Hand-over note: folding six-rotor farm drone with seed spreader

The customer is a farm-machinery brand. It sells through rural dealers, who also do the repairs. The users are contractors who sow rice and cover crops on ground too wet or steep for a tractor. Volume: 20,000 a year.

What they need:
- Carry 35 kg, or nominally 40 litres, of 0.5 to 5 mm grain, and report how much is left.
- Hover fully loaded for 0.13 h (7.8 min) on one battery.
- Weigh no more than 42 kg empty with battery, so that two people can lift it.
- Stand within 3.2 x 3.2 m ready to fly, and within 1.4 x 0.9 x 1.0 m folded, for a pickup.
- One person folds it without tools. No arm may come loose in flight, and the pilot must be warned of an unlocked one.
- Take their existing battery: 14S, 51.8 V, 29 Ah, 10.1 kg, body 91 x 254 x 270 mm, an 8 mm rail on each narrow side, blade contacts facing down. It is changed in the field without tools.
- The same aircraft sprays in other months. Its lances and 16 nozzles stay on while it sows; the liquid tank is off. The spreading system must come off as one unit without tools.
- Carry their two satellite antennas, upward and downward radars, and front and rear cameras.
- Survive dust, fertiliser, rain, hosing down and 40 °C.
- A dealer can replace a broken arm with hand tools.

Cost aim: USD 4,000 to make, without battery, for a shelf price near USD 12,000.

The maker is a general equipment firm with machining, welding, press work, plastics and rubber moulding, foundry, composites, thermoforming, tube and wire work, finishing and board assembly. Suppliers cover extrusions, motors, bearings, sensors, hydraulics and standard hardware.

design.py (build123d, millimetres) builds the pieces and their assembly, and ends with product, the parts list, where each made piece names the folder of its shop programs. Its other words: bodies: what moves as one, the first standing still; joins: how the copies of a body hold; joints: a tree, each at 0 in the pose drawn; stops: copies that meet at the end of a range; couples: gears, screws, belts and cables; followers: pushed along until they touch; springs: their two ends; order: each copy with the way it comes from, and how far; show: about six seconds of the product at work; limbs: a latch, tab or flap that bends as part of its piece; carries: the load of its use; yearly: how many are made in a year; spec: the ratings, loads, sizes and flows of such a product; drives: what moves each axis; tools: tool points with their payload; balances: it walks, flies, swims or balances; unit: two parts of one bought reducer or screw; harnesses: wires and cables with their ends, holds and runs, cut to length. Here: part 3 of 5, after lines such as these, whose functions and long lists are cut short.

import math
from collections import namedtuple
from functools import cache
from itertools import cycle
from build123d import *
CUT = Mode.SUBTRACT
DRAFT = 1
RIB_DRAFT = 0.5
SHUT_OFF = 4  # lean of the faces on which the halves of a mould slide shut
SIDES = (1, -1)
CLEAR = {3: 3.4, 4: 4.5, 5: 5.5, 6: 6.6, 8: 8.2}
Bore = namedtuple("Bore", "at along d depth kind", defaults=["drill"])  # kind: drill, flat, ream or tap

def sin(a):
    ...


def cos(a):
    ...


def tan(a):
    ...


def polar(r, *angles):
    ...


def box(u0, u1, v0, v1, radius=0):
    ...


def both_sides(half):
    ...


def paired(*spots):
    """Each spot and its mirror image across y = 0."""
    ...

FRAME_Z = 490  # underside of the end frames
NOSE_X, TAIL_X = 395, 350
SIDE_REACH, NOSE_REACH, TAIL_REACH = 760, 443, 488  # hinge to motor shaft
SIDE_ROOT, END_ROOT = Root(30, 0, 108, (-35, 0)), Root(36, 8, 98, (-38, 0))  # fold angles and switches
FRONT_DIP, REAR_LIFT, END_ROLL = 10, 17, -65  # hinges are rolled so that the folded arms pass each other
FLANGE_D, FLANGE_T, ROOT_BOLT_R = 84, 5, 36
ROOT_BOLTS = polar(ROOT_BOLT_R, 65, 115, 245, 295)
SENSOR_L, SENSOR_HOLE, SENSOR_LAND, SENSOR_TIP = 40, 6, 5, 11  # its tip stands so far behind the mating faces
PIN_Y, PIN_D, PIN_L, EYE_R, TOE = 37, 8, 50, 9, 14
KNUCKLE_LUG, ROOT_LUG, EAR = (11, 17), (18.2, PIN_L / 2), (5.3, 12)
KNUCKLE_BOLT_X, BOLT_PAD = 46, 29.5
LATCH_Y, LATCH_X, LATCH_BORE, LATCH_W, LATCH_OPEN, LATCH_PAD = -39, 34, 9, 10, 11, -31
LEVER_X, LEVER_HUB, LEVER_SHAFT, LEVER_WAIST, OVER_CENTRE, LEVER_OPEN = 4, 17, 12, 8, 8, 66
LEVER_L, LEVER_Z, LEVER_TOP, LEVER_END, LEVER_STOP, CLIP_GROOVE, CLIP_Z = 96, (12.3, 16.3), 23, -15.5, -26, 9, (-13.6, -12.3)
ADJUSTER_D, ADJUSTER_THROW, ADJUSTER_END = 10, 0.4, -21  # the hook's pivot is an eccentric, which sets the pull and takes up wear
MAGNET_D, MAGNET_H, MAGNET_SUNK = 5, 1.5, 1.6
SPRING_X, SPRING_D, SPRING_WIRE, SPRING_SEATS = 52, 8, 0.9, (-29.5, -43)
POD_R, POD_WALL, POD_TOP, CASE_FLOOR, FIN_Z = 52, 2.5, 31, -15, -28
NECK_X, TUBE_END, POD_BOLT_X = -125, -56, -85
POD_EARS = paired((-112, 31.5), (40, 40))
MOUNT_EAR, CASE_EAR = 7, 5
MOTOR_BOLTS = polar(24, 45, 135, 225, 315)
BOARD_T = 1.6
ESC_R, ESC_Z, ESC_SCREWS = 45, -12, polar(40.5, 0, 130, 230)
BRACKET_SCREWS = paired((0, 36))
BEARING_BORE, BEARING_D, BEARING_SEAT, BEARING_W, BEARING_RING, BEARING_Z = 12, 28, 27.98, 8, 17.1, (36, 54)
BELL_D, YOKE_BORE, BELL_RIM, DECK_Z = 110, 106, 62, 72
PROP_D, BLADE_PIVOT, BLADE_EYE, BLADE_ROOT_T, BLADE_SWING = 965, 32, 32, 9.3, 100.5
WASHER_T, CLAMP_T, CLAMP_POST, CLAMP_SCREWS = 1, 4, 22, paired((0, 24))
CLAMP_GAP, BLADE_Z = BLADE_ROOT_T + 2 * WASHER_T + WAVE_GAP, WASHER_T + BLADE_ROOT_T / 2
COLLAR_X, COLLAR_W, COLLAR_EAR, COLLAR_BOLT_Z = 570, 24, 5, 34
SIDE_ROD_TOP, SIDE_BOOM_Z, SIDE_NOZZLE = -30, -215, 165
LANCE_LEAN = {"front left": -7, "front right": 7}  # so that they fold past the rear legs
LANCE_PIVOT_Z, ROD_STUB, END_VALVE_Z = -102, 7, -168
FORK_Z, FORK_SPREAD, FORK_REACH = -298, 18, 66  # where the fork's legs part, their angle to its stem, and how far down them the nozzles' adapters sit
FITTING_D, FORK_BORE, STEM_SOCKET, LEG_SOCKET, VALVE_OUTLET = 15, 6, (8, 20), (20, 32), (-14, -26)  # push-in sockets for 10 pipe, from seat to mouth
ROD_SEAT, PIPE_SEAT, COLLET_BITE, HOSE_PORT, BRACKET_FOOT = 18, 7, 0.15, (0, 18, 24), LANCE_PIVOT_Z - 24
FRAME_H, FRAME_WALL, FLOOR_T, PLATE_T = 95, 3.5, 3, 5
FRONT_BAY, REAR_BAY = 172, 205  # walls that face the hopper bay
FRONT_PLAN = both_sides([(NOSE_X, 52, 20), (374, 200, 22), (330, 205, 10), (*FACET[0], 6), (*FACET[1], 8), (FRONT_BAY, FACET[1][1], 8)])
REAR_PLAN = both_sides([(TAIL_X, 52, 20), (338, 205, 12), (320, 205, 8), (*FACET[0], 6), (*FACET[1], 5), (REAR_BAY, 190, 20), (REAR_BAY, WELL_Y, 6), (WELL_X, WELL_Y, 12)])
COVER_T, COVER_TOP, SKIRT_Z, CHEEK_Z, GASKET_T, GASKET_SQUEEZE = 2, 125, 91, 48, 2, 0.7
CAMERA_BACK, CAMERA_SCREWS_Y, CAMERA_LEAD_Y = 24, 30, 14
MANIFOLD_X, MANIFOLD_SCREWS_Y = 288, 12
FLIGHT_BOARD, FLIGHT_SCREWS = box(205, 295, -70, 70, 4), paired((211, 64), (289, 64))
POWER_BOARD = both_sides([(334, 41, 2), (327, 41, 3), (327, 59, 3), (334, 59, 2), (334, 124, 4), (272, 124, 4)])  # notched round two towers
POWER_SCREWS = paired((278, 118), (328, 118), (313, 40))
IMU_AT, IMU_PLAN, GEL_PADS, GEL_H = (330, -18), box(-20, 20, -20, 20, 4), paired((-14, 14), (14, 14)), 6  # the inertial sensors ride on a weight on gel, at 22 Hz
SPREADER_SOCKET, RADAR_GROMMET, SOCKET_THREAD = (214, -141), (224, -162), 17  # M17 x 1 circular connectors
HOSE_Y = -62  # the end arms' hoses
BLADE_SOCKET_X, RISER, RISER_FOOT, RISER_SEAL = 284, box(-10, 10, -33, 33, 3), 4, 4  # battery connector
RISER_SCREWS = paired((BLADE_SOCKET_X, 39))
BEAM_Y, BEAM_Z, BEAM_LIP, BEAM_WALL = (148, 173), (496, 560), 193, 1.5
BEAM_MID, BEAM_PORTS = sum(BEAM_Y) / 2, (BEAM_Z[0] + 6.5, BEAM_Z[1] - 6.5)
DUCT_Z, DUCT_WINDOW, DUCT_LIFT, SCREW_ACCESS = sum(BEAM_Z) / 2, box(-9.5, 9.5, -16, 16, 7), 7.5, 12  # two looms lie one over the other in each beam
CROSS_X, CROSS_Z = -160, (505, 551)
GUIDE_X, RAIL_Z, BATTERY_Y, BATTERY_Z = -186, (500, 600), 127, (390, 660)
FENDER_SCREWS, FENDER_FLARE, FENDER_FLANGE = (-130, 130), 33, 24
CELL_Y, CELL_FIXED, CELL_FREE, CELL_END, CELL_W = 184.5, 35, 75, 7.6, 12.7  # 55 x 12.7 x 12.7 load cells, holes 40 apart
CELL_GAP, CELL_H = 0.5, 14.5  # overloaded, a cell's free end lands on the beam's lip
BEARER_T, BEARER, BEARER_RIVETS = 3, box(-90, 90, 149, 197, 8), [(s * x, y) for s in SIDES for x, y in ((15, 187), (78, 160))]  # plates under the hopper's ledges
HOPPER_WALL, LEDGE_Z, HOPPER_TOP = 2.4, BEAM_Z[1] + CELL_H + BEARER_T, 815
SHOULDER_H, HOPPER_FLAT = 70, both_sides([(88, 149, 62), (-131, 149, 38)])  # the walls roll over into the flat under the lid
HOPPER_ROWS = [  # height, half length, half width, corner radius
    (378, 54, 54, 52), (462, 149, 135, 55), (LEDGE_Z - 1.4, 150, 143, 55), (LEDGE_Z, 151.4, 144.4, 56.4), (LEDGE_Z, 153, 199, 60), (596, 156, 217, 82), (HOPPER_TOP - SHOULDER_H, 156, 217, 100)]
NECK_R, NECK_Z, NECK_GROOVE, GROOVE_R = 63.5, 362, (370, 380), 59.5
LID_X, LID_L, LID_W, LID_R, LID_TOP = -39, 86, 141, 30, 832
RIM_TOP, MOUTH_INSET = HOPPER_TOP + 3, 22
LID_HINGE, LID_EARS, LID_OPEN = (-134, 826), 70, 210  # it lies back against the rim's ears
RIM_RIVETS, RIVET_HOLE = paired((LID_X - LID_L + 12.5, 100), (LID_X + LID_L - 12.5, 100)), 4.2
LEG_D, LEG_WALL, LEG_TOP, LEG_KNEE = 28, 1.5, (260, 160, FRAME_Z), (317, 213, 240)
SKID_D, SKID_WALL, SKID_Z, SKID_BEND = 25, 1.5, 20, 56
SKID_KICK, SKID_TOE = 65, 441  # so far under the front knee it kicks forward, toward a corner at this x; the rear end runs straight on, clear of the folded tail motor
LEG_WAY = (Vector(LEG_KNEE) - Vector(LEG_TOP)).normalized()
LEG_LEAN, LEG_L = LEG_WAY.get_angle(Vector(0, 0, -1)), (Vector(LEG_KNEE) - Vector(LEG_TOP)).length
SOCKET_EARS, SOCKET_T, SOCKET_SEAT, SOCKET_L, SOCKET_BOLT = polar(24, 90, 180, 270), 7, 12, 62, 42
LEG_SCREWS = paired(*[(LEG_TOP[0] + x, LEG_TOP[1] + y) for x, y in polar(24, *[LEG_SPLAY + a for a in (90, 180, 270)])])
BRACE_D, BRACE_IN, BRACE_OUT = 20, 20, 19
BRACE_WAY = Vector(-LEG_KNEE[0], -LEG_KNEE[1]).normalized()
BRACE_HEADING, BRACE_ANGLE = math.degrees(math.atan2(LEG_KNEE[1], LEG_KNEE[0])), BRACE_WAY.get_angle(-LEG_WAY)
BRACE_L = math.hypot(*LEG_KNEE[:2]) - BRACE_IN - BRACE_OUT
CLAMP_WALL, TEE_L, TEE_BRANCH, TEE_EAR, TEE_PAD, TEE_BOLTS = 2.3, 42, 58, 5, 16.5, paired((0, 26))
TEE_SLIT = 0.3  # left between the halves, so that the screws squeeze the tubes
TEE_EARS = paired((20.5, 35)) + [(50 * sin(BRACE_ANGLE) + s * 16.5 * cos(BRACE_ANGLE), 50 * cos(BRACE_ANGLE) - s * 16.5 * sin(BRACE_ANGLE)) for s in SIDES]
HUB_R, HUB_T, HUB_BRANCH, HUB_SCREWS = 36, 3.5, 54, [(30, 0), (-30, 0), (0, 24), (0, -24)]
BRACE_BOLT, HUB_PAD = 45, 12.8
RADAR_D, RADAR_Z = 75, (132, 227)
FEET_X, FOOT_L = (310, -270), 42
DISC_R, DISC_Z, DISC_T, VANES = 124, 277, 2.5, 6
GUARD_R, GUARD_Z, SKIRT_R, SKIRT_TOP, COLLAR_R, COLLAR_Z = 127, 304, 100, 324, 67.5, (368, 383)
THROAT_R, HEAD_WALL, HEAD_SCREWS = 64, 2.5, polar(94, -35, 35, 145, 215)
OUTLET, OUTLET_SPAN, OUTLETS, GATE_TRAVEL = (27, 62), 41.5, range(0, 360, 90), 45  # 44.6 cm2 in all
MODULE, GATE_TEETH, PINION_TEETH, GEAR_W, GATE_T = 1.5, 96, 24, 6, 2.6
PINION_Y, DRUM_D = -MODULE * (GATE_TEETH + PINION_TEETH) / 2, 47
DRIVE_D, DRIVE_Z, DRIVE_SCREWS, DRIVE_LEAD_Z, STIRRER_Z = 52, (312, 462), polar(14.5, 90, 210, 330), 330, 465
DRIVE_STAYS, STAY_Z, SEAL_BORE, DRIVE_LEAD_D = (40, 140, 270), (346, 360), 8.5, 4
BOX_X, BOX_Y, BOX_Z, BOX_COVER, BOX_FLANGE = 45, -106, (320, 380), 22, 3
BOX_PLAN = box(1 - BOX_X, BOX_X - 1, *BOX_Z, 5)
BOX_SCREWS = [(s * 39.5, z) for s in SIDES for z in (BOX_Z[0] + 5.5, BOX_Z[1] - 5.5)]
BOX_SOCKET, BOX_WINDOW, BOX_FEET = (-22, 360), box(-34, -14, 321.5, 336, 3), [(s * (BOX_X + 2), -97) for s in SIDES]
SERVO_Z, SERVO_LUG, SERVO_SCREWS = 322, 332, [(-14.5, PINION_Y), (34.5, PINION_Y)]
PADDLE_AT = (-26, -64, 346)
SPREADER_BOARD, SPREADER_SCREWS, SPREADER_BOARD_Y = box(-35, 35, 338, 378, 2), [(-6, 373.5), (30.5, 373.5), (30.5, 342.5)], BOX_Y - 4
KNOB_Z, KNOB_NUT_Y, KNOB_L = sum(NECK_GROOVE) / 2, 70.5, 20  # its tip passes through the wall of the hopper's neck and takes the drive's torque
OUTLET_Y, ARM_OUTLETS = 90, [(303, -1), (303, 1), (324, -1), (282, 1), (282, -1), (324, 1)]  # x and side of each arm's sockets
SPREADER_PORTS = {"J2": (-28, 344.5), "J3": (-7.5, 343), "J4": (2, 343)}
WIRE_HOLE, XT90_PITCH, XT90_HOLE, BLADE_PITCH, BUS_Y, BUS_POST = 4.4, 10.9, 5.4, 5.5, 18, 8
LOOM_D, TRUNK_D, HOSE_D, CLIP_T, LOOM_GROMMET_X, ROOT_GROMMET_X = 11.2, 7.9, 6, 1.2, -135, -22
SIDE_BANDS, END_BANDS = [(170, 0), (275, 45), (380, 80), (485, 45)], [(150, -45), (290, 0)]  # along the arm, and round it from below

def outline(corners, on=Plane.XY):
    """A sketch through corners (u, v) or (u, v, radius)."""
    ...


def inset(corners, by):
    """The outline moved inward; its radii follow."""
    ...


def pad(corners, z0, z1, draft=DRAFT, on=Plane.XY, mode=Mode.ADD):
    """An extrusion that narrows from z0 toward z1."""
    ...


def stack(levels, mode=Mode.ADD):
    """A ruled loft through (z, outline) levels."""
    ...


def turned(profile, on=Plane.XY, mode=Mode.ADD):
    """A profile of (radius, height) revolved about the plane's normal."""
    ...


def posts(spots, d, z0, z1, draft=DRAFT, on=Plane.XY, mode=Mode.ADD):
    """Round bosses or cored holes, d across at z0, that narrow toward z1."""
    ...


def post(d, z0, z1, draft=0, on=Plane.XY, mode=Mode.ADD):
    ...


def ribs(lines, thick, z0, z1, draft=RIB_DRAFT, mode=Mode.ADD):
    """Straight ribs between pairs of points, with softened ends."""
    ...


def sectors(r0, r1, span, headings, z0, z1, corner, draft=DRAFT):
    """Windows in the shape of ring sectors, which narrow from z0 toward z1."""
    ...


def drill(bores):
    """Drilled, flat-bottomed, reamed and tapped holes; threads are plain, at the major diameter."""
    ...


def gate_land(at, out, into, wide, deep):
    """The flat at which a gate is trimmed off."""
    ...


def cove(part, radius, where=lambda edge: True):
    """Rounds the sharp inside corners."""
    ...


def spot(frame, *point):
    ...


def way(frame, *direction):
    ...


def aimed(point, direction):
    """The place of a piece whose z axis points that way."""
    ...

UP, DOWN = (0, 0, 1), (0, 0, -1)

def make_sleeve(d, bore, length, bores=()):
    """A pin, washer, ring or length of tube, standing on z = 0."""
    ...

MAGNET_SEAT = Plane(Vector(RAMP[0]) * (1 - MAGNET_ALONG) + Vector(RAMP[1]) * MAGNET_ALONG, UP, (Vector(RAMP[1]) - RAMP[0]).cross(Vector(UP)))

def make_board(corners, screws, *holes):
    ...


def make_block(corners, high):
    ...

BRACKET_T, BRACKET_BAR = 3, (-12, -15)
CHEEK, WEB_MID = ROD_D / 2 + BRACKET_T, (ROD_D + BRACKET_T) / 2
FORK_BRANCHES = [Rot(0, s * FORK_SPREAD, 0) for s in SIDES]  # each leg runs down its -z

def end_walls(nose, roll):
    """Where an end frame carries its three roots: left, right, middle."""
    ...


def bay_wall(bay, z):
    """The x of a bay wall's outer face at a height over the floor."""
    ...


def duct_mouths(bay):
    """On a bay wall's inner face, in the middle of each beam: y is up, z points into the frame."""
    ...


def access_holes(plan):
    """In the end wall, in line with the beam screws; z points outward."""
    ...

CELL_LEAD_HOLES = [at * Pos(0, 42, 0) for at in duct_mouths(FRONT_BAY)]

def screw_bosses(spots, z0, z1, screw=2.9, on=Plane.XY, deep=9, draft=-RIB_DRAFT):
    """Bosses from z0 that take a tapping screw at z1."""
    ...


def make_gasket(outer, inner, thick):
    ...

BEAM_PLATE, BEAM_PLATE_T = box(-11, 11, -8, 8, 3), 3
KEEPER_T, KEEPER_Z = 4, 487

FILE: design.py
def make_load_cell():
    """Origin under its fixed end; the hopper stands on the other. Its two spacers are drawn as part of it"""
    span, top = CELL_FREE - CELL_FIXED, CELL_GAP + CELL_W
    with BuildPart() as cell:
        pad([(-CELL_END, 0), (CELL_END, 0), (CELL_END, CELL_GAP), (span + CELL_END, CELL_GAP), (span + CELL_END, CELL_H), (span - CELL_END, CELL_H), (span - CELL_END, top), (-CELL_END, top)],
            -CELL_W / 2, CELL_W / 2, 0, Plane.XZ)
        pad(box(span / 2 - 10, span / 2 + 10, CELL_GAP + 3.2, top - 3.2, 3), -7, 7, 0, Plane.XZ, CUT)
        post(5, 0, CELL_H, mode=CUT)
        posts([(span, 0)], CLEAR[5], 0, CELL_H, 0, mode=CUT)
    return cell.part


# ---------------------------------------------------------------- hopper

LID_PLAN = box(LID_X - LID_L, LID_X + LID_L, -LID_W, LID_W, LID_R)
HOPPER_BORES = [Bore((0, GROOVE_R, KNOB_Z), (0, -1, 0), 6.5, 4),
                *[Bore((x, y, LEDGE_Z), UP, RIVET_HOLE, 4) for x, y in paired(*BEARER_RIVETS)], *[Bore((x, y, HOPPER_TOP), DOWN, RIVET_HOLE, 4) for x, y in RIM_RIVETS]]
MOUTH_TOP, MOUTH_COVE = HOPPER_TOP + 7, 3.5


def mix(p, q, t):
    return [u + (v - u) * t for u, v in zip(p, q)]


def shoulder(wall):
    """Levels (z, outline) of the quarter ellipse from the upright walls to the top."""
    z, a, b, r = HOPPER_ROWS[-1]
    foot, flat = inset(both_sides([(a, b, r), (-a, b, r)]), wall), HOPPER_FLAT
    return [(z + (SHOULDER_H - wall) * sin(t), [mix(p, q, 1 - cos(t)) for p, q in zip(foot, flat)]) for t in range(0, 91, 10)]


def flowing(rows, reaches, *crown):
    """A loft through rows (z, half length, half width, radius) whose kinks are rounded over these reaches, and on through a crown's levels."""
    runs, last = [], rows[0]
    for before, row, after, reach in zip(rows, rows[1:], rows[2:], reaches):
        a, b = (mix(row, other, reach / math.dist(row[:3], other[:3])) for other in (before, after))
        runs, last = runs + [[last, a]] + [[a, mix(row, mix(a, b, 0.5), 0.5), b]] * (reach > 0), b
    runs = [[(z, box(-a, a, -b, b, r)) for z, a, b, r in run] for run in runs + [[last, rows[-1]]]]
    belts = [loft([outline(corners, Plane.XY.offset(z)) for z, corners in levels], mode=Mode.PRIVATE).faces().sort_by(Axis.Z) for levels in [*runs, *crown]]
    add(Solid(Shell([belts[0][0], *(face for belt in belts for face in belt[1:-1]), belts[-1][-1]])))


def hopper_body(wall, past=0):
    """The blown form, or with a wall the room inside it; mouth and neck run on by past."""
    sink = [(0, 1.7, 1.4), (0.4, 1, 1), (0.4, 1, 1), (1, 0.4, 0.4), (1, 1, 0.5), (0.1, 1, 1), (0, 1, 1)]  # how each row moves up and inward with the wall
    rows = [(z + up * wall, a - u * wall, b - v * wall, r - v * wall) for (z, a, b, r), (up, u, v) in zip(HOPPER_ROWS, sink)]
    r, groove, (g0, g1), mouth = NECK_R - wall, GROOVE_R - wall, NECK_GROOVE, inset(LID_PLAN, MOUTH_INSET + wall)
    with BuildPart() as body:
        turned([(0, NECK_Z - past), (r, NECK_Z - past), (r, g0 - 1.15 * wall), (groove, g0 - 0.9 * wall, 0.7 + 1.35 * wall),
                (groove, g1 + 0.7 * wall, wall + 0.7), (r, g1 + 0.6 * wall + 2, wall), (r, 400), (0, 400)])
        for s in SIDES:
            pad(box(-40, 40, s * (groove + 0.2), s * 70), NECK_Z - past, g0, 0, mode=CUT)  # flats let the twist lock's lugs in
        flowing(rows[:4], [14, 0])
        flowing(rows[4:], [9], shoulder(wall))
        pad(mouth, HOPPER_TOP - 3, MOUTH_TOP + past, 0)
        cove(body.part, MOUTH_COVE + wall, lambda edge: (edge @ 0.5).Z > HOPPER_TOP - 3)
    return body.part


def make_hopper():
    with BuildPart() as hopper:
        add(hopper_body(0))
        add(hopper_body(HOPPER_WALL, 1), mode=CUT)
        drill(HOPPER_BORES)
    return hopper.part


BEARER_STUDS = [(s * CELL_FREE, CELL_Y) for s in SIDES]


def make_bearer():
    """Spreads two load cells' thrust over a ledge. Its studs drop through the cells, so that the hopper lifts out with four thumb nuts undone."""
    with BuildPart() as bearer:
        pad(BEARER, 0, BEARER_T, 0)
        posts(BEARER_STUDS, 5, 0, BEARER_T, 0, mode=CUT)
        posts(BEARER_RIVETS, RIVET_HOLE, 0, BEARER_T, 0, mode=CUT)
    return bearer.part


def lid_pin_bores(d, y):
    return [Bore((LID_HINGE[0], s * y, LID_HINGE[1]), (0, -s, 0), d, 14) for s in SIDES]


RIM_BORES, LID_BORES = lid_pin_bores(2.9, LID_EARS + 6), lid_pin_bores(3.2, LID_EARS + 2)
CATCH_AT, CATCH_ROOT, BARB = LID_X + LID_L + 4, -28, 2  # outside the gasket
CATCH_FACE, BARB_Z, CATCH_PLAN = CATCH_AT + 0.5, LID_TOP - 3.9, box(CATCH_AT - BARB - 1.2, CATCH_AT + 8, -12, 12)


def make_lid_rim(machined=True):
    (x, z), face, barb = LID_HINGE, CATCH_FACE, CATCH_AT - BARB
    with BuildPart() as catch:
        pad([(face, RIM_TOP), (face + 2.8, RIM_TOP), (face + 2.2, LID_TOP + 1), (face + 0.6, LID_TOP + 1), (barb, BARB_Z + 0.7), (barb, BARB_Z), (face, BARB_Z)], -12, 12, 0, Plane.XZ)
        pad(CATCH_PLAN, HOPPER_TOP, LID_TOP + 2, SHUT_OFF, mode=Mode.INTERSECT)
    with BuildPart() as rim:
        pad(inset(LID_PLAN, -4), HOPPER_TOP, RIM_TOP + 4)
        pad(box(CATCH_AT - 2, CATCH_AT + 3.6, CATCH_ROOT - 12, 13, 1), HOPPER_TOP, RIM_TOP + 4)
        pad(inset(LID_PLAN, -0.8), RIM_TOP + 4, RIM_TOP, mode=CUT)
        pad(inset(LID_PLAN, MOUTH_INSET - 3.8), RIM_TOP, HOPPER_TOP, mode=CUT)
        posts(RIM_RIVETS, RIVET_HOLE, RIM_TOP, HOPPER_TOP, mode=CUT)
        ribs([((x - 7, y), (x + 7, y)) for s in SIDES for y in (s * (LID_EARS - 4), s * (LID_EARS + 4))], 3.6, HOPPER_TOP, z + 4.5)
        add(catch.part)
        pad([(barb - 1.4, CATCH_ROOT), (face + 0.8, CATCH_ROOT), (face + 0.8, -16), (face, -13), (face, 12), (face + 5, 12), (face + 5, 14), (barb - 1.4, 14)], HOPPER_TOP, RIM_TOP + 4, 0, mode=CUT)  # frees the catch's arm
        if machined:
            drill(RIM_BORES)
    return rim.part


LID_FOOT = RIM_TOP + 2


def lid_body(wall, foot=LID_FOOT):
    return stack([(foot, inset(LID_PLAN, wall)), (LID_TOP - 4 - wall, inset(LID_PLAN, wall + 0.2)), (LID_TOP - 3.9 - wall, inset(LID_PLAN, 4 + wall / 2)), (LID_TOP - wall, inset(LID_PLAN, 20 + wall / 4))], Mode.PRIVATE)


def make_lid(machined=True):
    x, z = LID_HINGE
    with BuildPart() as lid:
        add(lid_body(0))
        pad(box(LID_X + LID_L - 1.5, CATCH_AT - 0.3, -11, 11), LID_FOOT, LID_TOP - 4)  # tab for the catch
        for s in SIDES:
            pad([(x - 4, z - 3.8, 1.6), (x + 10, z - 3.8), (x + 10, z + 1.5), (x - 3.8, z + 4.8, 3)], s * LID_EARS - 1.8, s * LID_EARS + 1.8, 0, Plane.XZ)
        add(lid_body(COVER_T, LID_FOOT - 1), mode=CUT)
        cove(lid.part, COVER_T / 2, lambda edge: edge.length > 20)
        if machined:
            drill(LID_BORES)
    return lid.part


LID_GASKET = (inset(LID_PLAN, -0.3), inset(LID_PLAN, 6))


def make_lid_gasket():
    return make_gasket(*LID_GASKET, 3)


# ---------------------------------------------------------------- landing gear

SOCKET_FACE = Plane(Rot(0, LEG_LEAN, 0))
SOCKET_GATE = ((0, 36, 0), (0, 1, 0), -SOCKET_FACE.z_dir, 7, 1.4)
SOCKET_BORES = [*[Bore(tuple(SOCKET_FACE.from_local_coords(at)), tuple(-SOCKET_FACE.z_dir), 5, SOCKET_T + 2, "tap") for at in SOCKET_EARS],
                Bore((19, 0, -SOCKET_BOLT), (-1, 0, 0), 4.2, 8), Bore((-19, 0, -SOCKET_BOLT), (1, 0, 0), 4, 8, "tap")]


def make_leg_socket(machined=True):
    """The sleeve runs down z; its flange leans, to lie under the frame."""
    with BuildPart() as socket:
        post(LEG_D + 8, 8, -SOCKET_L, 0.75)
        pad(box(-19.4, 19.4, -5.5, 5.5, 1.5), 8, -SOCKET_L, RIB_DRAFT)
        split(bisect_by=SOCKET_FACE, keep=Keep.BOTTOM)
        pad([(22, -16, 10), (22, 16, 10), (0, 40, 9), (-38, 0, 9), (0, -40, 9)], 0, -SOCKET_T, LEG_LEAN + 2, SOCKET_FACE)
        gate_land(*SOCKET_GATE)
        turned([(0, 9), (10.5, 9), (11.5, -SOCKET_SEAT), (LEG_D / 2 + 0.05, -SOCKET_SEAT), (LEG_D / 2 + 0.55, -SOCKET_L), (0, -SOCKET_L)], mode=CUT)
        if machined:
            drill(SOCKET_BORES)
    return socket.part


def tee_frame(sx, sy):
    """At a leg's knee: y up the leg, the brace on the +x side."""
    flip = lambda v: Vector(sx * v.X, sy * v.Y, v.Z)
    up, brace = flip(-LEG_WAY), flip(BRACE_WAY)
    return Plane(flip(Vector(LEG_KNEE)), brace - up * brace.dot(up), brace.cross(up)).location


def socket_frame(sx, sy):
    return Pos(sx * LEG_TOP[0], sy * LEG_TOP[1], FRAME_Z) * Rot(0, 0, math.degrees(math.atan2(sy * LEG_WAY.Y, sx * LEG_WAY.X))) * Rot(0, -LEG_LEAN, 0)


def make_leg(hand):
    """Carbon tube in its socket's frame, with a bolt hole at each end."""
    tee = socket_frame(1, hand).inverse() * tee_frame(1, hand)
    with BuildPart() as leg:
        turned(box(LEG_D / 2 - LEG_WALL, LEG_D / 2, 0.3 - LEG_L, -SOCKET_SEAT))
        drill([Bore((20, 0, -SOCKET_BOLT), (-1, 0, 0), 4.2, 40), Bore(spot(tee, *TEE_BOLTS[0], 20), way(tee, *DOWN), 4.2, 40)])
    return leg.part


def clamp_sleeve(d, start, end, on, mode=Mode.ADD):
    """A sleeve's outer form, whose ends have draft across the split."""
    turned([(0, start - 0.8), (d / 2 + CLAMP_WALL, start), (d / 2 + CLAMP_WALL, end), (0, end + 0.8)], on, mode)


TEE_BRANCH_PLANE = Plane((0, 0, 0), (cos(BRACE_ANGLE), -sin(BRACE_ANGLE), 0), (sin(BRACE_ANGLE), cos(BRACE_ANGLE), 0))
TEE_BORES = [*[Bore((x, y, 0), DOWN, 3, TEE_EAR + 1, "tap") for x, y in TEE_EARS], *[Bore((x, y, -TEE_PAD - 3), UP, 4, 9.5, "tap") for x, y in TEE_BOLTS]]


def make_tee(side, machined=True):
    with BuildPart() as tee:
        clamp_sleeve(LEG_D, -TEE_L, TEE_L, Plane.XZ)
        clamp_sleeve(BRACE_D, 0, TEE_BRANCH, TEE_BRANCH_PLANE)
        split(bisect_by=Plane.XY, keep=Keep.TOP if side > 0 else Keep.BOTTOM)
        for at, heading in zip(TEE_EARS, (0, 0, -BRACE_ANGLE, 180 - BRACE_ANGLE)):
            pad(box(-9, 4.2, -4.2, 4.2, 4), 0, side * TEE_EAR, 2, Plane(at, (cos(heading), sin(heading), 0), UP))
        posts(TEE_BOLTS, 11, side * 10, side * (TEE_PAD + 3 * (side < 0)), 4)
        sunk = Pos(0, 0, -TEE_SLIT * (side > 0))
        turned([(0, -TEE_L - 1), (LEG_D / 2, -TEE_L - 1), (LEG_D / 2, 0), (SKID_D / 2, 1.5), (SKID_D / 2, TEE_L + 1), (0, TEE_L + 1)], Plane(sunk * Plane.XZ.location), CUT)
        post(BRACE_D + 0.1, 0, TEE_BRANCH + 1, on=Plane(sunk * TEE_BRANCH_PLANE.location), mode=CUT)
        if side > 0:
            posts(TEE_EARS, CLEAR[3], TEE_EAR, 0, -3, mode=CUT)
            posts(TEE_BOLTS, CLEAR[4], TEE_PAD, 10, -3, mode=CUT)
        elif machined:
            drill(TEE_BORES)
    return tee.part


def make_tee_cap():
    return make_tee(1)


def make_tee_body(machined=True):
    return make_tee(-1, machined)


SKID_Y = LEG_KNEE[1] + (SKID_Z - LEG_KNEE[2]) * LEG_WAY.Y / LEG_WAY.Z
SKID_HEEL = LEG_KNEE[0] + (SKID_Z - LEG_KNEE[2]) * LEG_WAY.X / LEG_WAY.Z


def skid_line(side):
    """The corners of a skid's centre line, from the front knee to the rear one."""
    top, kick = (Vector(LEG_KNEE) + LEG_WAY * along for along in (0.3, SKID_KICK))
    return [Vector(x, side * y, z) for x, y, z in (top, kick, (SKID_TOE, SKID_Y, SKID_Z), (-SKID_HEEL, SKID_Y, SKID_Z), (-top.X, top.Y, top.Z))]


def skid_bores(side):
    return [Bore(spot(tee_frame(sx, side), *TEE_BOLTS[1], SKID_D / 2), way(tee_frame(sx, side), *DOWN), CLEAR[4], SKID_D + 1) for sx in SIDES]


def make_skid(side):
    corners = skid_line(side)
    with BuildPart() as skid:
        with BuildLine() as path:
            FilletPolyline(*corners, radius=SKID_BEND)
        with BuildSketch(Plane(corners[0], z_dir=corners[1] - corners[0])):
            Circle(SKID_D / 2)
            Circle(SKID_D / 2 - SKID_WALL, mode=CUT)
        sweep(path=path.wire())
        drill(skid_bores(side))
    return skid.part


def make_left_skid():
    return make_skid(1)

def make_right_skid():
    return make_skid(-1)


def make_foot():
    half, r = FOOT_L / 2, SKID_Z
    side = [(r, 5.4, 1), (r - 2, 6.2), (r - 2, 7.8), (r, 8.6, 1), (r, half - 3, 2), (r - 4, half), (SKID_D / 2 - 0.4, half)]  # stretched on
    with BuildPart() as foot:
        turned([(c[0], -c[1], *c[2:]) for c in side[::-1]] + side)
    return foot.part


HUB_PLANES = [Plane((0, 0, 0), (-sin(a), cos(a), 0), (cos(a), sin(a), 0)) for a in (BRACE_HEADING, 180 - BRACE_HEADING, 180 + BRACE_HEADING, -BRACE_HEADING)]

BRACE_BOLTS = [tuple(plane.z_dir * BRACE_BOLT)[:2] for plane in HUB_PLANES]


def make_brace():
    return make_sleeve(BRACE_D, BRACE_D - 2, BRACE_L, [Bore((BRACE_D / 2, 0, BRACE_BOLT - BRACE_IN), (-1, 0, 0), 4.2, BRACE_D + 1)])


def make_hub_half():
    with BuildPart() as hub:
        for plane in HUB_PLANES:
            clamp_sleeve(BRACE_D, BRACE_IN - 5, HUB_BRANCH, plane)
        split(bisect_by=Plane.XY)
        post(2 * HUB_R, 0, HUB_T, 5)
        posts(BRACE_BOLTS, 10, 8, HUB_PAD, 4)
        posts(BRACE_BOLTS, CLEAR[4], HUB_PAD, 8, -3, mode=CUT)
        turned([(0, 0), (BRACE_IN, 0), (BRACE_IN - 0.5, HUB_PAD), (0, HUB_PAD)])
        post(2 * BRACE_IN - 6, 0, 10.4, 3, mode=CUT)
        for plane in HUB_PLANES:
            turned([(0, BRACE_IN - 0.8), (BRACE_D / 2 + 0.05, BRACE_IN - 0.2), (BRACE_D / 2 + 0.05, HUB_BRANCH + 1), (0, HUB_BRANCH + 1)], plane, CUT)
        posts(HUB_SCREWS, CLEAR[4], HUB_T, 0, -3, mode=CUT)
    return hub.part


def make_radome():
    (z0, z1), r, seat = RADAR_Z, RADAR_D / 2, LEG_KNEE[2] - HUB_T
    with BuildPart() as radome:
        turned([(0, z0), (r - 0.5, z0, 5), (r, z1 - 12), (r + 1.5, z1 - 12), (r + 1.5, z1, 2), (0, z1)])
        posts(HUB_SCREWS, 7.5, z1, seat, 0)
        posts(HUB_SCREWS, 4, seat, seat - 11, 0, mode=CUT)
        turned([(0, z0 + 2), (r - 3, z0 + 2, 3), (r - 3, z1 - 16), (4.05, z1 - 16), (4.05, z1 - 4), (0, z1 - 4)], mode=CUT)
        post(2, z1, z1 - 5, mode=CUT)  # breather
    return radome.part


def make_radar_scanner():
    z0, z1 = RADAR_Z
    with BuildPart() as scanner:
        pad(box(-4.5, 4.5, -31, 31, 1), z0 + 7, z1 - 18, 0)
        post(8, z0 + 2.05, z1 - 4.05)
    return scanner.part


# ---------------------------------------------------------------- spreader

BOX_END = Plane.XZ.offset(-BOX_Y)  # u = x, v = height, its normal points outward
SEAL_SEAT, SEAL_LEAD = 2.4, 1  # depth of the paddle's O-ring seat, behind its motor's face, and length of the paddle's lead-in
HOUSING_BORES = [Bore((0, KNOB_NUT_Y + 3.2, KNOB_Z), (0, -1, 0), CLEAR[6], 11), Bore((PADDLE_AT[0], BOX_Y, PADDLE_AT[2]), (0, 1, 0), SEAL_BORE, PADDLE_AT[1] - BOX_Y + SEAL_SEAT),
                 *[Bore((PADDLE_AT[0], BOX_Y, z), (0, 1, 0), d, 52) for z, d in ((PADDLE_AT[2], 6.5), (DRIVE_LEAD_Z, SEAL_BORE))]]
STAY_FACES = [Plane(Rot(0, 0, a) * Plane.YZ.offset(THROAT_R - 0.3).location) for a in DRIVE_STAYS]  # flats in the throat over the stays
STAY_LAND = [(s * (2 + (z - STAY_Z[1]) * tan(SHUT_OFF)), z) for s in SIDES for z in (STAY_Z[1], NECK_GROOVE[0])[::s]]


def head_body(wall, foot=GUARD_Z):
    """Cone, drive box and pinion drum, or with a wall the room inside them."""
    with BuildPart() as body:
        turned([(0, foot), (SKIRT_R - wall, foot), (SKIRT_R - 0.5 - wall, SKIRT_TOP - 0.4 * wall), (COLLAR_R + 0.3 * (1 + wall), COLLAR_Z[0] - 2 * wall), (0, COLLAR_Z[0] - 2 * wall)])
        pad([(wall - BOX_X, foot), (BOX_X - wall, foot), (BOX_X - 1 - wall, BOX_Z[1] - wall, 5 - wall), (wall + 1 - BOX_X, BOX_Z[1] - wall, 5 - wall)], 30, -BOX_Y, 0, Plane.XZ)
        if wall:
            split(bisect_by=Plane((0, BOX_Y + wall, sum(BOX_Z) / 2), z_dir=(0, cos(DRAFT), -sin(DRAFT))))
        posts([(0, PINION_Y)], DRUM_D - 2 * wall, foot, BOX_Z[0] - 3 - wall)
    return body.part


def make_spreader_housing(machined=True):
    throat_foot, lug = GUARD_Z + GATE_T + 0.4, NECK_GROOVE[0]
    x, y, z = PADDLE_AT
    with BuildPart() as wells:
        posts(HEAD_SCREWS, 10.4, GUARD_Z, COLLAR_Z[0], -DRAFT)
        add(head_body(HEAD_WALL / 2), mode=Mode.INTERSECT)
    with BuildPart() as housing:
        add(head_body(0))
        add(head_body(HEAD_WALL, GUARD_Z - 1), mode=CUT)
        posts(BOX_FEET, 8, GUARD_Z, BOX_Z[0] - 3)
        posts(BOX_FEET, 3.6, GUARD_Z, BOX_Z[0] - 3 - HEAD_WALL, mode=CUT)
        turned([(0, throat_foot), (THROAT_R + 2.6, throat_foot), (COLLAR_R, COLLAR_Z[0] + 10), (COLLAR_R - 0.1, COLLAR_Z[1]), (0, COLLAR_Z[1])])
        pad(box(-7.6, 7.6, THROAT_R + 1, KNOB_NUT_Y + 3, 2), KNOB_Z + 7, COLLAR_Z[0] - 9, -DRAFT)
        pad(box(-5.2, 5.2, KNOB_NUT_Y - 3.5, KNOB_NUT_Y + 0.1, 0.4), COLLAR_Z[1] + 1, COLLAR_Z[0] - 5, RIB_DRAFT, mode=CUT)  # slot for the knob's nut
        turned([(0, throat_foot), (THROAT_R + 0.6, throat_foot), (THROAT_R, lug + 2), (THROAT_R + 0.2, COLLAR_Z[1] - 1), (THROAT_R + 1, COLLAR_Z[1]), (0, COLLAR_Z[1])], mode=CUT)
        for s in SIDES:
            pad([(s * (GROOVE_R + 0.8), -23), (s * (THROAT_R + 1), -12), (s * (THROAT_R + 1), 12), (s * (GROOVE_R + 0.8), 23)], *NECK_GROOVE)  # twist lock
        add(wells.part)
        posts(HEAD_SCREWS, 6.4, GUARD_Z + 9, COLLAR_Z[0], -DRAFT, mode=CUT)
        posts(HEAD_SCREWS, 6.9, GUARD_Z, GUARD_Z + 7, mode=CUT)
        posts(HEAD_SCREWS, 3.2, GUARD_Z + 7, GUARD_Z + 9, mode=CUT)
        screw_bosses(SERVO_SCREWS, BOX_Z[1] - 1, SERVO_LUG)
        ribs([((u, y - 18), (u, -math.sqrt((THROAT_R + 1.5) ** 2 - u * u))) for u in (x - 6.1, x + 6.1)], 2.6, BOX_Z[1] - 1, z - 7)  # cradle of the paddle's motor
        pad([(x - 6.8, y, 1), (x + 6.8, y, 1), (x + 6.8, -62), (x - 6.8, -56)], BOX_Z[1] - 1, DRIVE_LEAD_Z - 6.5, RIB_DRAFT)  # seats of the O-ring and the lead's bush
        ribs([polar(DRIVE_D / 2 + 0.15, a) + polar(THROAT_R + 2, a) for a in DRIVE_STAYS], 2.6, STAY_Z[1], STAY_Z[0], DRAFT)  # steady the drive
        for face in STAY_FACES:
            pad(STAY_LAND, 0, 2, 0, face)
        ribs([((SERVO_SCREWS[1][0] + 2, PINION_Y), (BOX_X - 2.2, PINION_Y))], 2.6, BOX_Z[1] - 2, SERVO_LUG + 1)
        pad(BOX_WINDOW, 0.1, -HEAD_WALL - 0.1, DRAFT, BOX_END, CUT)
        pad(inset(BOX_PLAN, -3), 0, BOX_FLANGE, DRAFT, BOX_END)
        pad(inset(BOX_PLAN, 1.2), 0, BOX_FLANGE, -DRAFT, BOX_END, CUT)
        screw_bosses(BOX_SCREWS, -1, 8, on=BOX_END)
        screw_bosses(SPREADER_SCREWS, -1, BOX_Y - SPREADER_BOARD_Y, on=BOX_END, deep=7.4)
        if machined:
            drill(HOUSING_BORES)
    return housing.part


BOX_GASKET, BOX_RIM = (inset(BOX_PLAN, -3), inset(BOX_PLAN, 1)), BOX_FLANGE + GASKET_T - GASKET_SQUEEZE
BOX_CROWN = [(x, sum(BOX_Z) / 2 + z, 3) for x, z in both_sides([(45, 19), (36, 19), (36, 31), (-36, 31), (-36, 19), (-45, 19)])]  # leaves room for the screws


def make_box_gasket():
    return make_gasket(*BOX_GASKET, GASKET_T)


def box_crown(wall):
    """The cover's raised middle with its bevelled lower edge, or with a wall the room inside it."""
    with BuildPart() as crown:
        pad(inset(BOX_CROWN, wall), 9 - wall, BOX_COVER - wall, 2)
        split(bisect_by=Plane((0, BOX_Z[0] + 6, BOX_COVER), z_dir=(0, 1, -1)).offset(wall))
    return crown.part


def make_box_cover():
    """Lies on the gasket on the drive box's flange: y is the height."""
    with BuildPart() as cover:
        pad(inset(BOX_PLAN, -2.7), BOX_RIM, 10)
        add(box_crown(0))
        pad(inset(BOX_PLAN, -0.2), BOX_RIM, 8, mode=CUT)
        add(box_crown(COVER_T), mode=CUT)
        cove(cover.part, 0.7)
        posts(BOX_SCREWS, 3.2, 10, 8, mode=CUT)
        posts([BOX_SOCKET], SOCKET_THREAD + 0.4, BOX_COVER, BOX_COVER - COVER_T, mode=CUT)
    return cover.part


def make_guard():
    """The head's floor with the seed outlets and the drive's seat; its brim turns the seed down."""
    under, seat = GUARD_Z - FLOOR_T, DRIVE_Z[0]
    with BuildPart() as sill:  # closes the drive box and the pinion's drum where they overhang the brim
        for wall, draft, mode in ((0, -DRAFT, Mode.ADD), (HEAD_WALL, DRAFT, CUT)):
            pad(box(wall - BOX_X, BOX_X - wall, BOX_Y + wall, -80 + wall), GUARD_Z, under - 4, draft, mode=mode)
            posts([(0, PINION_Y)], DRUM_D - 2 * wall, GUARD_Z, under - 4, draft, mode=mode)
        turned([(0, under + 1), (SKIRT_R, under + 1), (GUARD_R, under - 5), (0, under - 5)], mode=CUT)
    with BuildPart() as guard:
        turned([(8, seat), (22, seat), (22, GUARD_Z), (SKIRT_R + 1, GUARD_Z), (GUARD_R, under - 3.5, 0.8), (GUARD_R, under - 6), (SKIRT_R, under), (19.4, under), (19, seat - 3), (8, seat - 3)])
        add(sill.part)
        sectors(*OUTLET, OUTLET_SPAN, OUTLETS, under, GUARD_Z, 2)
        posts(DRIVE_SCREWS, CLEAR[4], seat, seat - 3, mode=CUT)
        screw_bosses(HEAD_SCREWS, GUARD_Z - 1, GUARD_Z + 7, deep=8.2)
    return guard.part


def gear(teeth, high, first):
    """Involute teeth of 20 degrees with 0.2 of backlash; the first tooth points that way."""
    pitch_r = MODULE * teeth / 2
    base_r, involute = pitch_r * cos(20), lambda a: math.degrees(math.tan(a) - a)
    half = lambda r: math.degrees((math.pi * MODULE / 2 - 0.2) / 2 / pitch_r) + involute(math.radians(20)) - involute(math.acos(min(base_r / r, 1)))
    radii, edges = (pitch_r - 1.25 * MODULE, pitch_r, pitch_r + MODULE), []
    flank = lambda k, s: [polar(r, first + k * 360 / teeth + s * half(r))[0] for r in radii]
    for k in range(teeth):
        rise, fall = flank(k, -1), flank(k, 1)
        edges += [Edge.make_three_point_arc(*rise), Edge.make_line(rise[2], fall[2]), Edge.make_three_point_arc(*fall[::-1]), Edge.make_line(fall[0], flank(k + 1, -1)[0])]
    extrude(Face(Wire(edges)), high, dir=UP)


GATE_TIPS = MODULE * (GATE_TEETH / 2 + 1)


def make_gate():
    with BuildPart() as gate:
        gear(GATE_TEETH, GEAR_W, -90)
        pad(box(-4.8, 4.8, GATE_TIPS - 4, GATE_TIPS + 0.2), 0, GATE_T, 0)  # land for the runner, among teeth that never mesh
        turned([(25, GATE_T), (THROAT_R + 3.2, GATE_T), (THROAT_R + 3.4, GEAR_W), (24.8, GEAR_W)], mode=CUT)
        post(44.4, 0, GEAR_W, mode=CUT)
        sectors(*OUTLET, OUTLET_SPAN, OUTLETS, GATE_T, 0, 2)
    return gate.part


def d_shaft(d, z0, z1, mode=Mode.ADD, draft=0, flats=1):
    """A shaft, or its hole, with flats an eighth of its diameter deep."""
    with BuildSketch(Plane.XY.offset(z0)) as section:
        Circle(d / 2)
        with PolarLocations(d * 7 / 8, flats):
            Rectangle(d, d, mode=CUT)
    extrude(section.sketch, z1 - z0, dir=UP, taper=-draft, mode=mode)


def spline(d, teeth, deep, z0, z1, mode=Mode.ADD):
    pad([polar(d / 2 - deep * (k % 2), k * 180 / teeth)[0] for k in range(2 * teeth)], z0, z1, 0, mode=mode)


def make_lid_pin():
    with BuildPart() as pin:
        spline(3.05, 12, 0.12, 0, 12)
    return pin.part


def make_pinion():
    with BuildPart() as pinion:
        gear(PINION_TEETH, GEAR_W, 90 + 180 / PINION_TEETH)
        post(27, GEAR_W, 3, 3, mode=CUT)
        post(11.6, 2, 15, DRAFT)
        spline(5.96, 25, 0.3, 7, 10, CUT)  # 25-tooth servo spline
        post(6.3, 15, 10, DRAFT, mode=CUT)
        post(6.4, 0, 4.5, mode=CUT)
        post(CLEAR[3], 4.5, 7, mode=CUT)
    return pinion.part


PINION_Z = GUARD_Z + 0.5


def make_servo_case():
    """Standard 40 x 20 case, hung with its shaft down."""
    with BuildPart() as case:
        pad(box(-10, 30, -10, 10, 1.5), SERVO_Z, SERVO_Z + 38, 0)
        pad(box(-18, 38, -9, 9, 1.5), SERVO_LUG - 2.5, SERVO_LUG, 0)
        posts([(x, 0) for x, _ in SERVO_SCREWS], 3.4, SERVO_LUG - 2.5, SERVO_LUG, 0, mode=CUT)
        post(6.1, SERVO_Z, SERVO_Z + 8, mode=CUT)
    return case.part


def make_servo_shaft():
    with BuildPart() as shaft:
        spline(5.9, 25, 0.3, PINION_Z + 7, PINION_Z + 11)
        post(6, PINION_Z + 11, SERVO_Z + 8)
        post(3, PINION_Z + 7, PINION_Z + 14, mode=CUT)
    return shaft.part


DISC_HUB, DRIVE_SPLIT = 14, 427


def make_disc():
    with BuildPart() as vane:
        ribs([((20, 0), (DISC_R - 0.5, 0))], 2.6, 1, DISC_HUB + 1, DRAFT)
        pad([(85, DISC_HUB + 1), (DISC_R, 8), (DISC_R, DISC_HUB + 2)], -3, 3, 0, Plane.XZ, CUT)
    with BuildPart() as disc:
        turned([(0, 0), (DISC_R, 0), (DISC_R - 0.1, DISC_T), (7.2, DISC_T, 1), (7, DISC_HUB), (0, DISC_HUB)])
        turned([(10.6, 1), (13.2, 1), (13.1, 8), (12.4, 8), (12.3, DISC_HUB), (10.8, DISC_HUB)])  # stepped collar round the hub
        with PolarLocations(0, VANES):
            add(vane.part)
        cove(disc.part, 1, lambda edge: (edge @ 0.5).Z < DISC_T + 0.1)
        d_shaft(8.1, 0, DISC_HUB, CUT)
    return disc.part


def make_drive_case():
    z0, z1 = DRIVE_Z
    with BuildPart() as case:
        turned([(5.05, z0 - 3), (7.9, z0 - 3), (7.9, z0), (DRIVE_D / 2, z0), (DRIVE_D / 2, DRIVE_SPLIT), (21, DRIVE_SPLIT + 6), (21, z1, 2), (5.05, z1)])
        posts(DRIVE_SCREWS, 4, z0, z0 + 9, 0, mode=CUT)
    return case.part


def make_disc_shaft():
    with BuildPart() as shaft:
        post(10, DISC_Z + DISC_HUB, DRIVE_SPLIT)
        d_shaft(8, DISC_Z + 1.5, DISC_Z + DISC_HUB)
        post(6, DISC_Z - 9, DISC_Z + 1.5)
    return shaft.part


STIRRER_HUB, STIRRER_FLATS = 14, 2  # two flats carry the slip clutch's torque


def make_stirrer_shaft():
    with BuildPart() as shaft:
        post(10, DRIVE_SPLIT + 0.5, STIRRER_Z)
        d_shaft(8, STIRRER_Z, STIRRER_Z + STIRRER_HUB - 1.5, flats=STIRRER_FLATS)
        post(6, STIRRER_Z + STIRRER_HUB - 1.5, STIRRER_Z + STIRRER_HUB + 9)
    return shaft.part


def make_stirrer():
    """A cone that sheds seed off the drive, with three fingers that hang into the funnel and break bridges."""
    with BuildPart() as stirrer:
        turned([(0, 0), (7.4, 0), (7.6, 9.5), (17.5, 0), (21.5, 0), (7, STIRRER_HUB), (0, STIRRER_HUB)])
        ribs([polar(14, a) + polar(51, a) for a in (0, 120, 240)], 4.4, 0, 12, DRAFT)
        ribs([polar(50, a - 6, a + 6) for a in (0, 120, 240)], 4.2, 0, 12, DRAFT)
        ribs([polar(50, a - 6, a + 6) for a in (0, 120, 240)], 4.2, 0, -60)
        d_shaft(8.05, 0, STIRRER_HUB, CUT, 0.6, STIRRER_FLATS)
    return stirrer.part


def make_paddle_motor():
    """N20 gear motor, shaft along +z."""
    with BuildPart() as motor:
        pad(box(-5, 5, -6, 6, 1), -24, 0, 0)
        post(3.1, -6, 0, mode=CUT)
    return motor.part


def make_paddle_shaft():
    with BuildPart() as shaft:
        post(3, -6, 0.4)
        d_shaft(3, 0.4, 10)
    return shaft.part


def make_paddle():
    with BuildPart() as paddle:
        turned([(0, 0.4), (3 - SEAL_LEAD * tan(18), 0.4), (3, 0.4 + SEAL_LEAD, 0.5), (3, 13), (0, 13)])  # its end leads into the O-ring at 18 degrees, ISO 3601-2
        pad([(-2.5, 12), (2.5, 12), (7, 19, 2), (7, 34, 2), (-7, 34, 2), (-7, 19, 2)], -1, 1, 0, Plane.XZ)
        d_shaft(2.96, 0.4, 10.5, CUT)
    return paddle.part


def make_knob():
    """Fluted M6 thumb screw; origin at its tip."""
    with BuildPart() as knob:
        turned([(0, 0), (3, 0), (3, KNOB_L), (6, KNOB_L), (6, KNOB_L + 7), (13, KNOB_L + 7), (13, KNOB_L + 21, 2), (0, KNOB_L + 21)])
        posts(polar(14, *range(0, 360, 30)), 4, KNOB_L + 7, KNOB_L + 21, 0, mode=CUT)
    return knob.part


def make_flight_board():
    return make_board(FLIGHT_BOARD, FLIGHT_SCREWS)


def make_inertial_board():
    return make_block(inset(IMU_PLAN, 2), BOARD_T)


def make_inertial_weight():
    return make_block(IMU_PLAN, PLATE_T)


def make_power_board():
    return make_board(POWER_BOARD, POWER_SCREWS, ([(x, side * OUTLET_Y + s * XT90_PITCH / 2) for x, side in ARM_OUTLETS for s in SIDES], XT90_HOLE),
                      (paired((BLADE_SOCKET_X, BUS_Y)), BUS_POST), (RISER_SCREWS, 4.3))


def make_spreader_board():
    x, y = SPREADER_PORTS["J2"]
    return make_board(SPREADER_BOARD, SPREADER_SCREWS, ([(x, y - 1.7)], 3))  # peg of the Micro-Fit header


# ---------------------------------------------------------------- where the copies stand

FRONT, REAR = ENDS = [Pos(0, 0, FRAME_Z) * Rot(0, 0, turn) for turn in (0, 180)]
ALONG_X = Plane.YZ.location
FLIP = Rot(180, 0, 0)
Arm = namedtuple("Arm", "name root roll reach hand flange frame hinge pod rotor")


def arm_at(name, wall, roll, root, reach, hand, blade_heading):
    frame = wall * Rot(0, -root.wedge, 0) * Pos(root.length, 0, 0)
    pod, (x, y, _) = frame * Pos(reach, 0, 0), way(frame, 1, 0, 0)
    return Arm(name, root, roll, reach, hand, wall * Rot(roll, 0, 0) * ALONG_X, frame, frame * Rot(roll, 0, 0), pod, pod * Rot(0, 0, blade_heading - math.degrees(math.atan2(y, x))))


WALLS = [(end * wall, roll) for end, nose, turn in ((FRONT, NOSE_X, -FRONT_DIP), (REAR, TAIL_X, REAR_LIFT)) for wall, roll in end_walls(nose, turn)]
ARMS = [arm_at("front left", *WALLS[0], SIDE_ROOT, SIDE_REACH, -1, 139), arm_at("front right", *WALLS[1], SIDE_ROOT, SIDE_REACH, -1, 45),
        arm_at("nose", *WALLS[2], END_ROOT, NOSE_REACH, 1, 150), arm_at("rear right", *WALLS[3], SIDE_ROOT, SIDE_REACH, 1, 105),
        arm_at("rear left", *WALLS[4], SIDE_ROOT, SIDE_REACH, 1, 118), arm_at("tail", *WALLS[5], END_ROOT, TAIL_REACH, -1, 70)]
SIDE_ARMS, END_ARMS = ([a for a in ARMS if a.root is root] for root in (SIDE_ROOT, END_ROOT))
CORNERS = [(1, 1), (-1, -1), (1, -1), (-1, 1)]
SOCKETS, TEES = [socket_frame(*c) for c in CORNERS], [tee_frame(*c) for c in CORNERS]
COLLARS = [a.frame * Pos(COLLAR_X, 0, 0) * Rot(LANCE_LEAN.get(a.name, 0), 0, 0) for a in SIDE_ARMS]
VALVES = [COLLARS[SIDE_ARMS.index(a)] * Pos(0, 0, SIDE_BOOM_Z) if a.root is SIDE_ROOT else a.pod * Pos(0, 0, END_VALVE_Z) for a in ARMS]
SIDE_VALVES, END_VALVES = ([v for v, a in zip(VALVES, ARMS) if a.root is root] for root in (SIDE_ROOT, END_ROOT))
HOLDERS = [v * Rot(0, 0, turn) * Pos(SIDE_NOZZLE, 0, 0) for v in SIDE_VALVES for turn in (0, 180)]
FORKS = [a.pod * Pos(0, 0, FORK_Z) for a in END_ARMS]
FORK_NOZZLES = [fork * branch * Pos(0, 0, -FORK_REACH) * Rot(0, 0, 90) for fork in FORKS for branch in FORK_BRANCHES]
BEAM_ENDS = [end * mouth for end, bay in zip(ENDS, (FRONT_BAY, REAR_BAY)) for mouth in duct_mouths(bay)]
DUCTS = {"Left": BEAM_ENDS[::3], "Right": BEAM_ENDS[1:3]}
BEARERS = [Rot(0, 0, turn) * Pos(0, 0, LEDGE_Z - BEARER_T) for turn in (0, 180)]
IMU = FRONT * Pos(*IMU_AT, FLOOR_T + GEL_H)
CELLS = [Pos(sx * CELL_FIXED, sy * CELL_Y, BEAM_Z[1]) * Rot(0, 0, 90 - 90 * sx) for sy in SIDES for sx in SIDES]
CAMERAS = [end * Pos(nose - CAMERA_BACK, 0, 0) for end, nose in zip(ENDS, (NOSE_X, TAIL_X))]
BOX = BOX_END.location
PANEL_SOCKETS = [FRONT * Pos(*SPREADER_SOCKET) * FLIP, BOX * Pos(*BOX_SOCKET, BOX_COVER)]
PADDLE = Plane(PADDLE_AT, (1, 0, 0), (0, 1, 0)).location
HUB = Pos(0, 0, LEG_KNEE[2])


def on(frames, spots, z, turn=Location()):
    return [frame * Pos(x, y, z) * turn for frame in frames for x, y in spots]


def blades(arms):
    return [a.rotor * Rot(0, 0, turn) * Pos(BLADE_PIVOT, 0, DECK_Z + BLADE_Z) for a in arms for turn in (0, 180)]


def sideways(x, y, z, outward=1):
    return [aimed((x, s * y, h), (0, s * outward, 0)) for s in SIDES for h in z]


HERE, MIDDLE = [Location()], [(0, 0)]
BANDS = [[a.frame * Pos(x, 0, 0) * Rot(turn, 90, 0) for x, turn in (SIDE_BANDS if a.root is SIDE_ROOT else END_BANDS)] for a in ARMS]
FLANGES, HINGES, PODS, ROTORS = ([getattr(a, frame) for a in ARMS] for frame in ("flange", "hinge", "pod", "rotor"))
AT = {  # fasteners and small parts; each comes from its own +z
    "Beam plate": on(BEAM_ENDS, [(0, z - DUCT_Z) for z in BEAM_PORTS], 0),
    "Blanking plug": [end * at for end, plan in zip(ENDS, (FRONT_PLAN, REAR_PLAN)) for at in access_holes(plan)],
    "Lead grommet": [FRONT * at * Pos(0, 0, -FRAME_WALL) for at in CELL_LEAD_HOLES],
    **{f"{side} duct grommet": mouths for side, mouths in DUCTS.items()},
    "Loom saddle": [REAR * Pos(BLADE_SOCKET_X + 10, 20, 64) * ALONG_X],
    "Hose saddle": [end * Pos(x, y, 0) * Rot(180, 0, turn) for end, nose in zip(ENDS, (NOSE_X, TAIL_X)) for x, y, turn in ((MANIFOLD_X, 108, 90), (MANIFOLD_X, -108, 90), (nose - 19, HOSE_Y, 0))],
    "Beam screw": [end * Pos(bay_wall(bay, z) + FRAME_WALL + BEAM_PLATE_T + 0.05, s * BEAM_MID, z - FRAME_Z) * ALONG_X for end, bay in zip(ENDS, (FRONT_BAY, REAR_BAY)) for s in SIDES for z in BEAM_PORTS],
    "Cross screw": sideways(CROSS_X, BEAM_Y[1], CROSS_Z),
    "Battery guide": [Plane((GUIDE_X, s * BEAM_Y[0], 0), (s, 0, 0), (0, -s, 0)).location for s in SIDES],
    "Guide screw": sideways(GUIDE_X, BEAM_Y[0] - 3, CROSS_Z, -1),
    "Guide nut": sideways(GUIDE_X, BEAM_Y[1] + KEEPER_T, CROSS_Z),
    "Fender screw": [at for x in FENDER_SCREWS for at in sideways(x, BEAM_Y[1] + COVER_T, CROSS_Z[:1])],
    "Root screw": on(FLANGES, ROOT_BOLTS, FLANGE_T),
    "Latch sensor": [a.flange * Pos(*a.root.sensor, -spot(a.hinge.inverse() * a.flange, *a.root.sensor)[0] - SENSOR_TIP) * FLIP for a in ARMS],
    "Sensor nut": [a.flange * Pos(*a.root.sensor, -FRAME_WALL - PLATE_T) * FLIP for a in ARMS],
    "Latch magnet": [h * Pos(LATCH_X, LATCH_Y, 0) * MAGNET_SEAT.offset(-MAGNET_SUNK).location for h in HINGES],
    "Lock lever": on(HINGES, [(LEVER_X, LATCH_Y)], 0),
    "Lever clip": on(HINGES, [(LEVER_X, LATCH_Y)], CLIP_Z[0] + 0.05, Rot(0, 0, 180)),
    "Latch pin": on(HINGES, [(LATCH_X, LATCH_Y + ADJUSTER_THROW)], 0),
    "Root grommet": on(HINGES, [(ROOT_GROMMET_X - 4, 0)], 0, ALONG_X),
    "Latch spring": on(HINGES, [(SPRING_X, SPRING_SEATS[0])], 0, Rot(90, 0, 0)),
    "Hinge bush": [h * Pos(0, PIN_Y, 0) * turn * Pos(0, 0, KNUCKLE_LUG[1]) for h in HINGES for turn in (Location(), FLIP)],
    "Hinge pin": [a.hinge * Pos(0, PIN_Y, 0) * Rot(180 * (a.roll > 90), 0, 0) * Pos(0, 0, PIN_L / 2 + 0.05) for a in ARMS],
    "Knuckle bolt": [a.hinge * Rot(180 * (a.roll > 90), 0, 0) * Pos(KNUCKLE_BOLT_X, 0, BOLT_PAD) for a in ARMS],
    "Pod bolt": on(PODS, [(POD_BOLT_X, 0)], BOLT_PAD),
    "Pod screw": on(PODS, POD_EARS, -CASE_EAR, FLIP),
    "Controller screw": on(PODS, ESC_SCREWS, ESC_Z, FLIP),
    "Motor screw": on(PODS, MOTOR_BOLTS, POD_TOP - 3, FLIP),
    "Shaft nut": on(PODS, MIDDLE, BEARING_Z[0], FLIP),
    "Blade sleeve": on(blades(ARMS), MIDDLE, -BLADE_Z),
    "Blade washer": [at * Pos(0, 0, z) for at in blades(ARMS) for z in (-BLADE_Z, BLADE_ROOT_T / 2)],
    "Wave washer": on(blades(ARMS), MIDDLE, BLADE_Z),
    "Blade bolt": on(blades(ARMS), MIDDLE, CLAMP_GAP + CLAMP_T - BLADE_Z),
    "Clamp screw": on(ROTORS, CLAMP_SCREWS, DECK_Z + CLAMP_GAP + CLAMP_T),
    "Collar screw": [c * Pos(0, COLLAR_EAR, COLLAR_BOLT_Z) * Rot(-90, 0, 0) for c in COLLARS],
    "Bracket screw": on([a.pod for a in END_ARMS], BRACKET_SCREWS, FIN_Z - BRACKET_T - 0.05, FLIP),
    "Lance bolt": [a.pod * Pos(0, CHEEK, LANCE_PIVOT_Z) * Rot(-90, 0, 0) for a in END_ARMS],
    "Boom pipe": [v * Rot(0, s * 90, 0) * Pos(0, 0, PIPE_SEAT) for v in SIDE_VALVES for s in SIDES],
    "Fork pipe": on(FORKS, MIDDLE, STEM_SOCKET[0]),
    "Fork leg": on(FORK_NOZZLES, MIDDLE, -PIPE_SEAT),
    "Socket screw": on(ENDS, LEG_SCREWS, FLOOR_T),
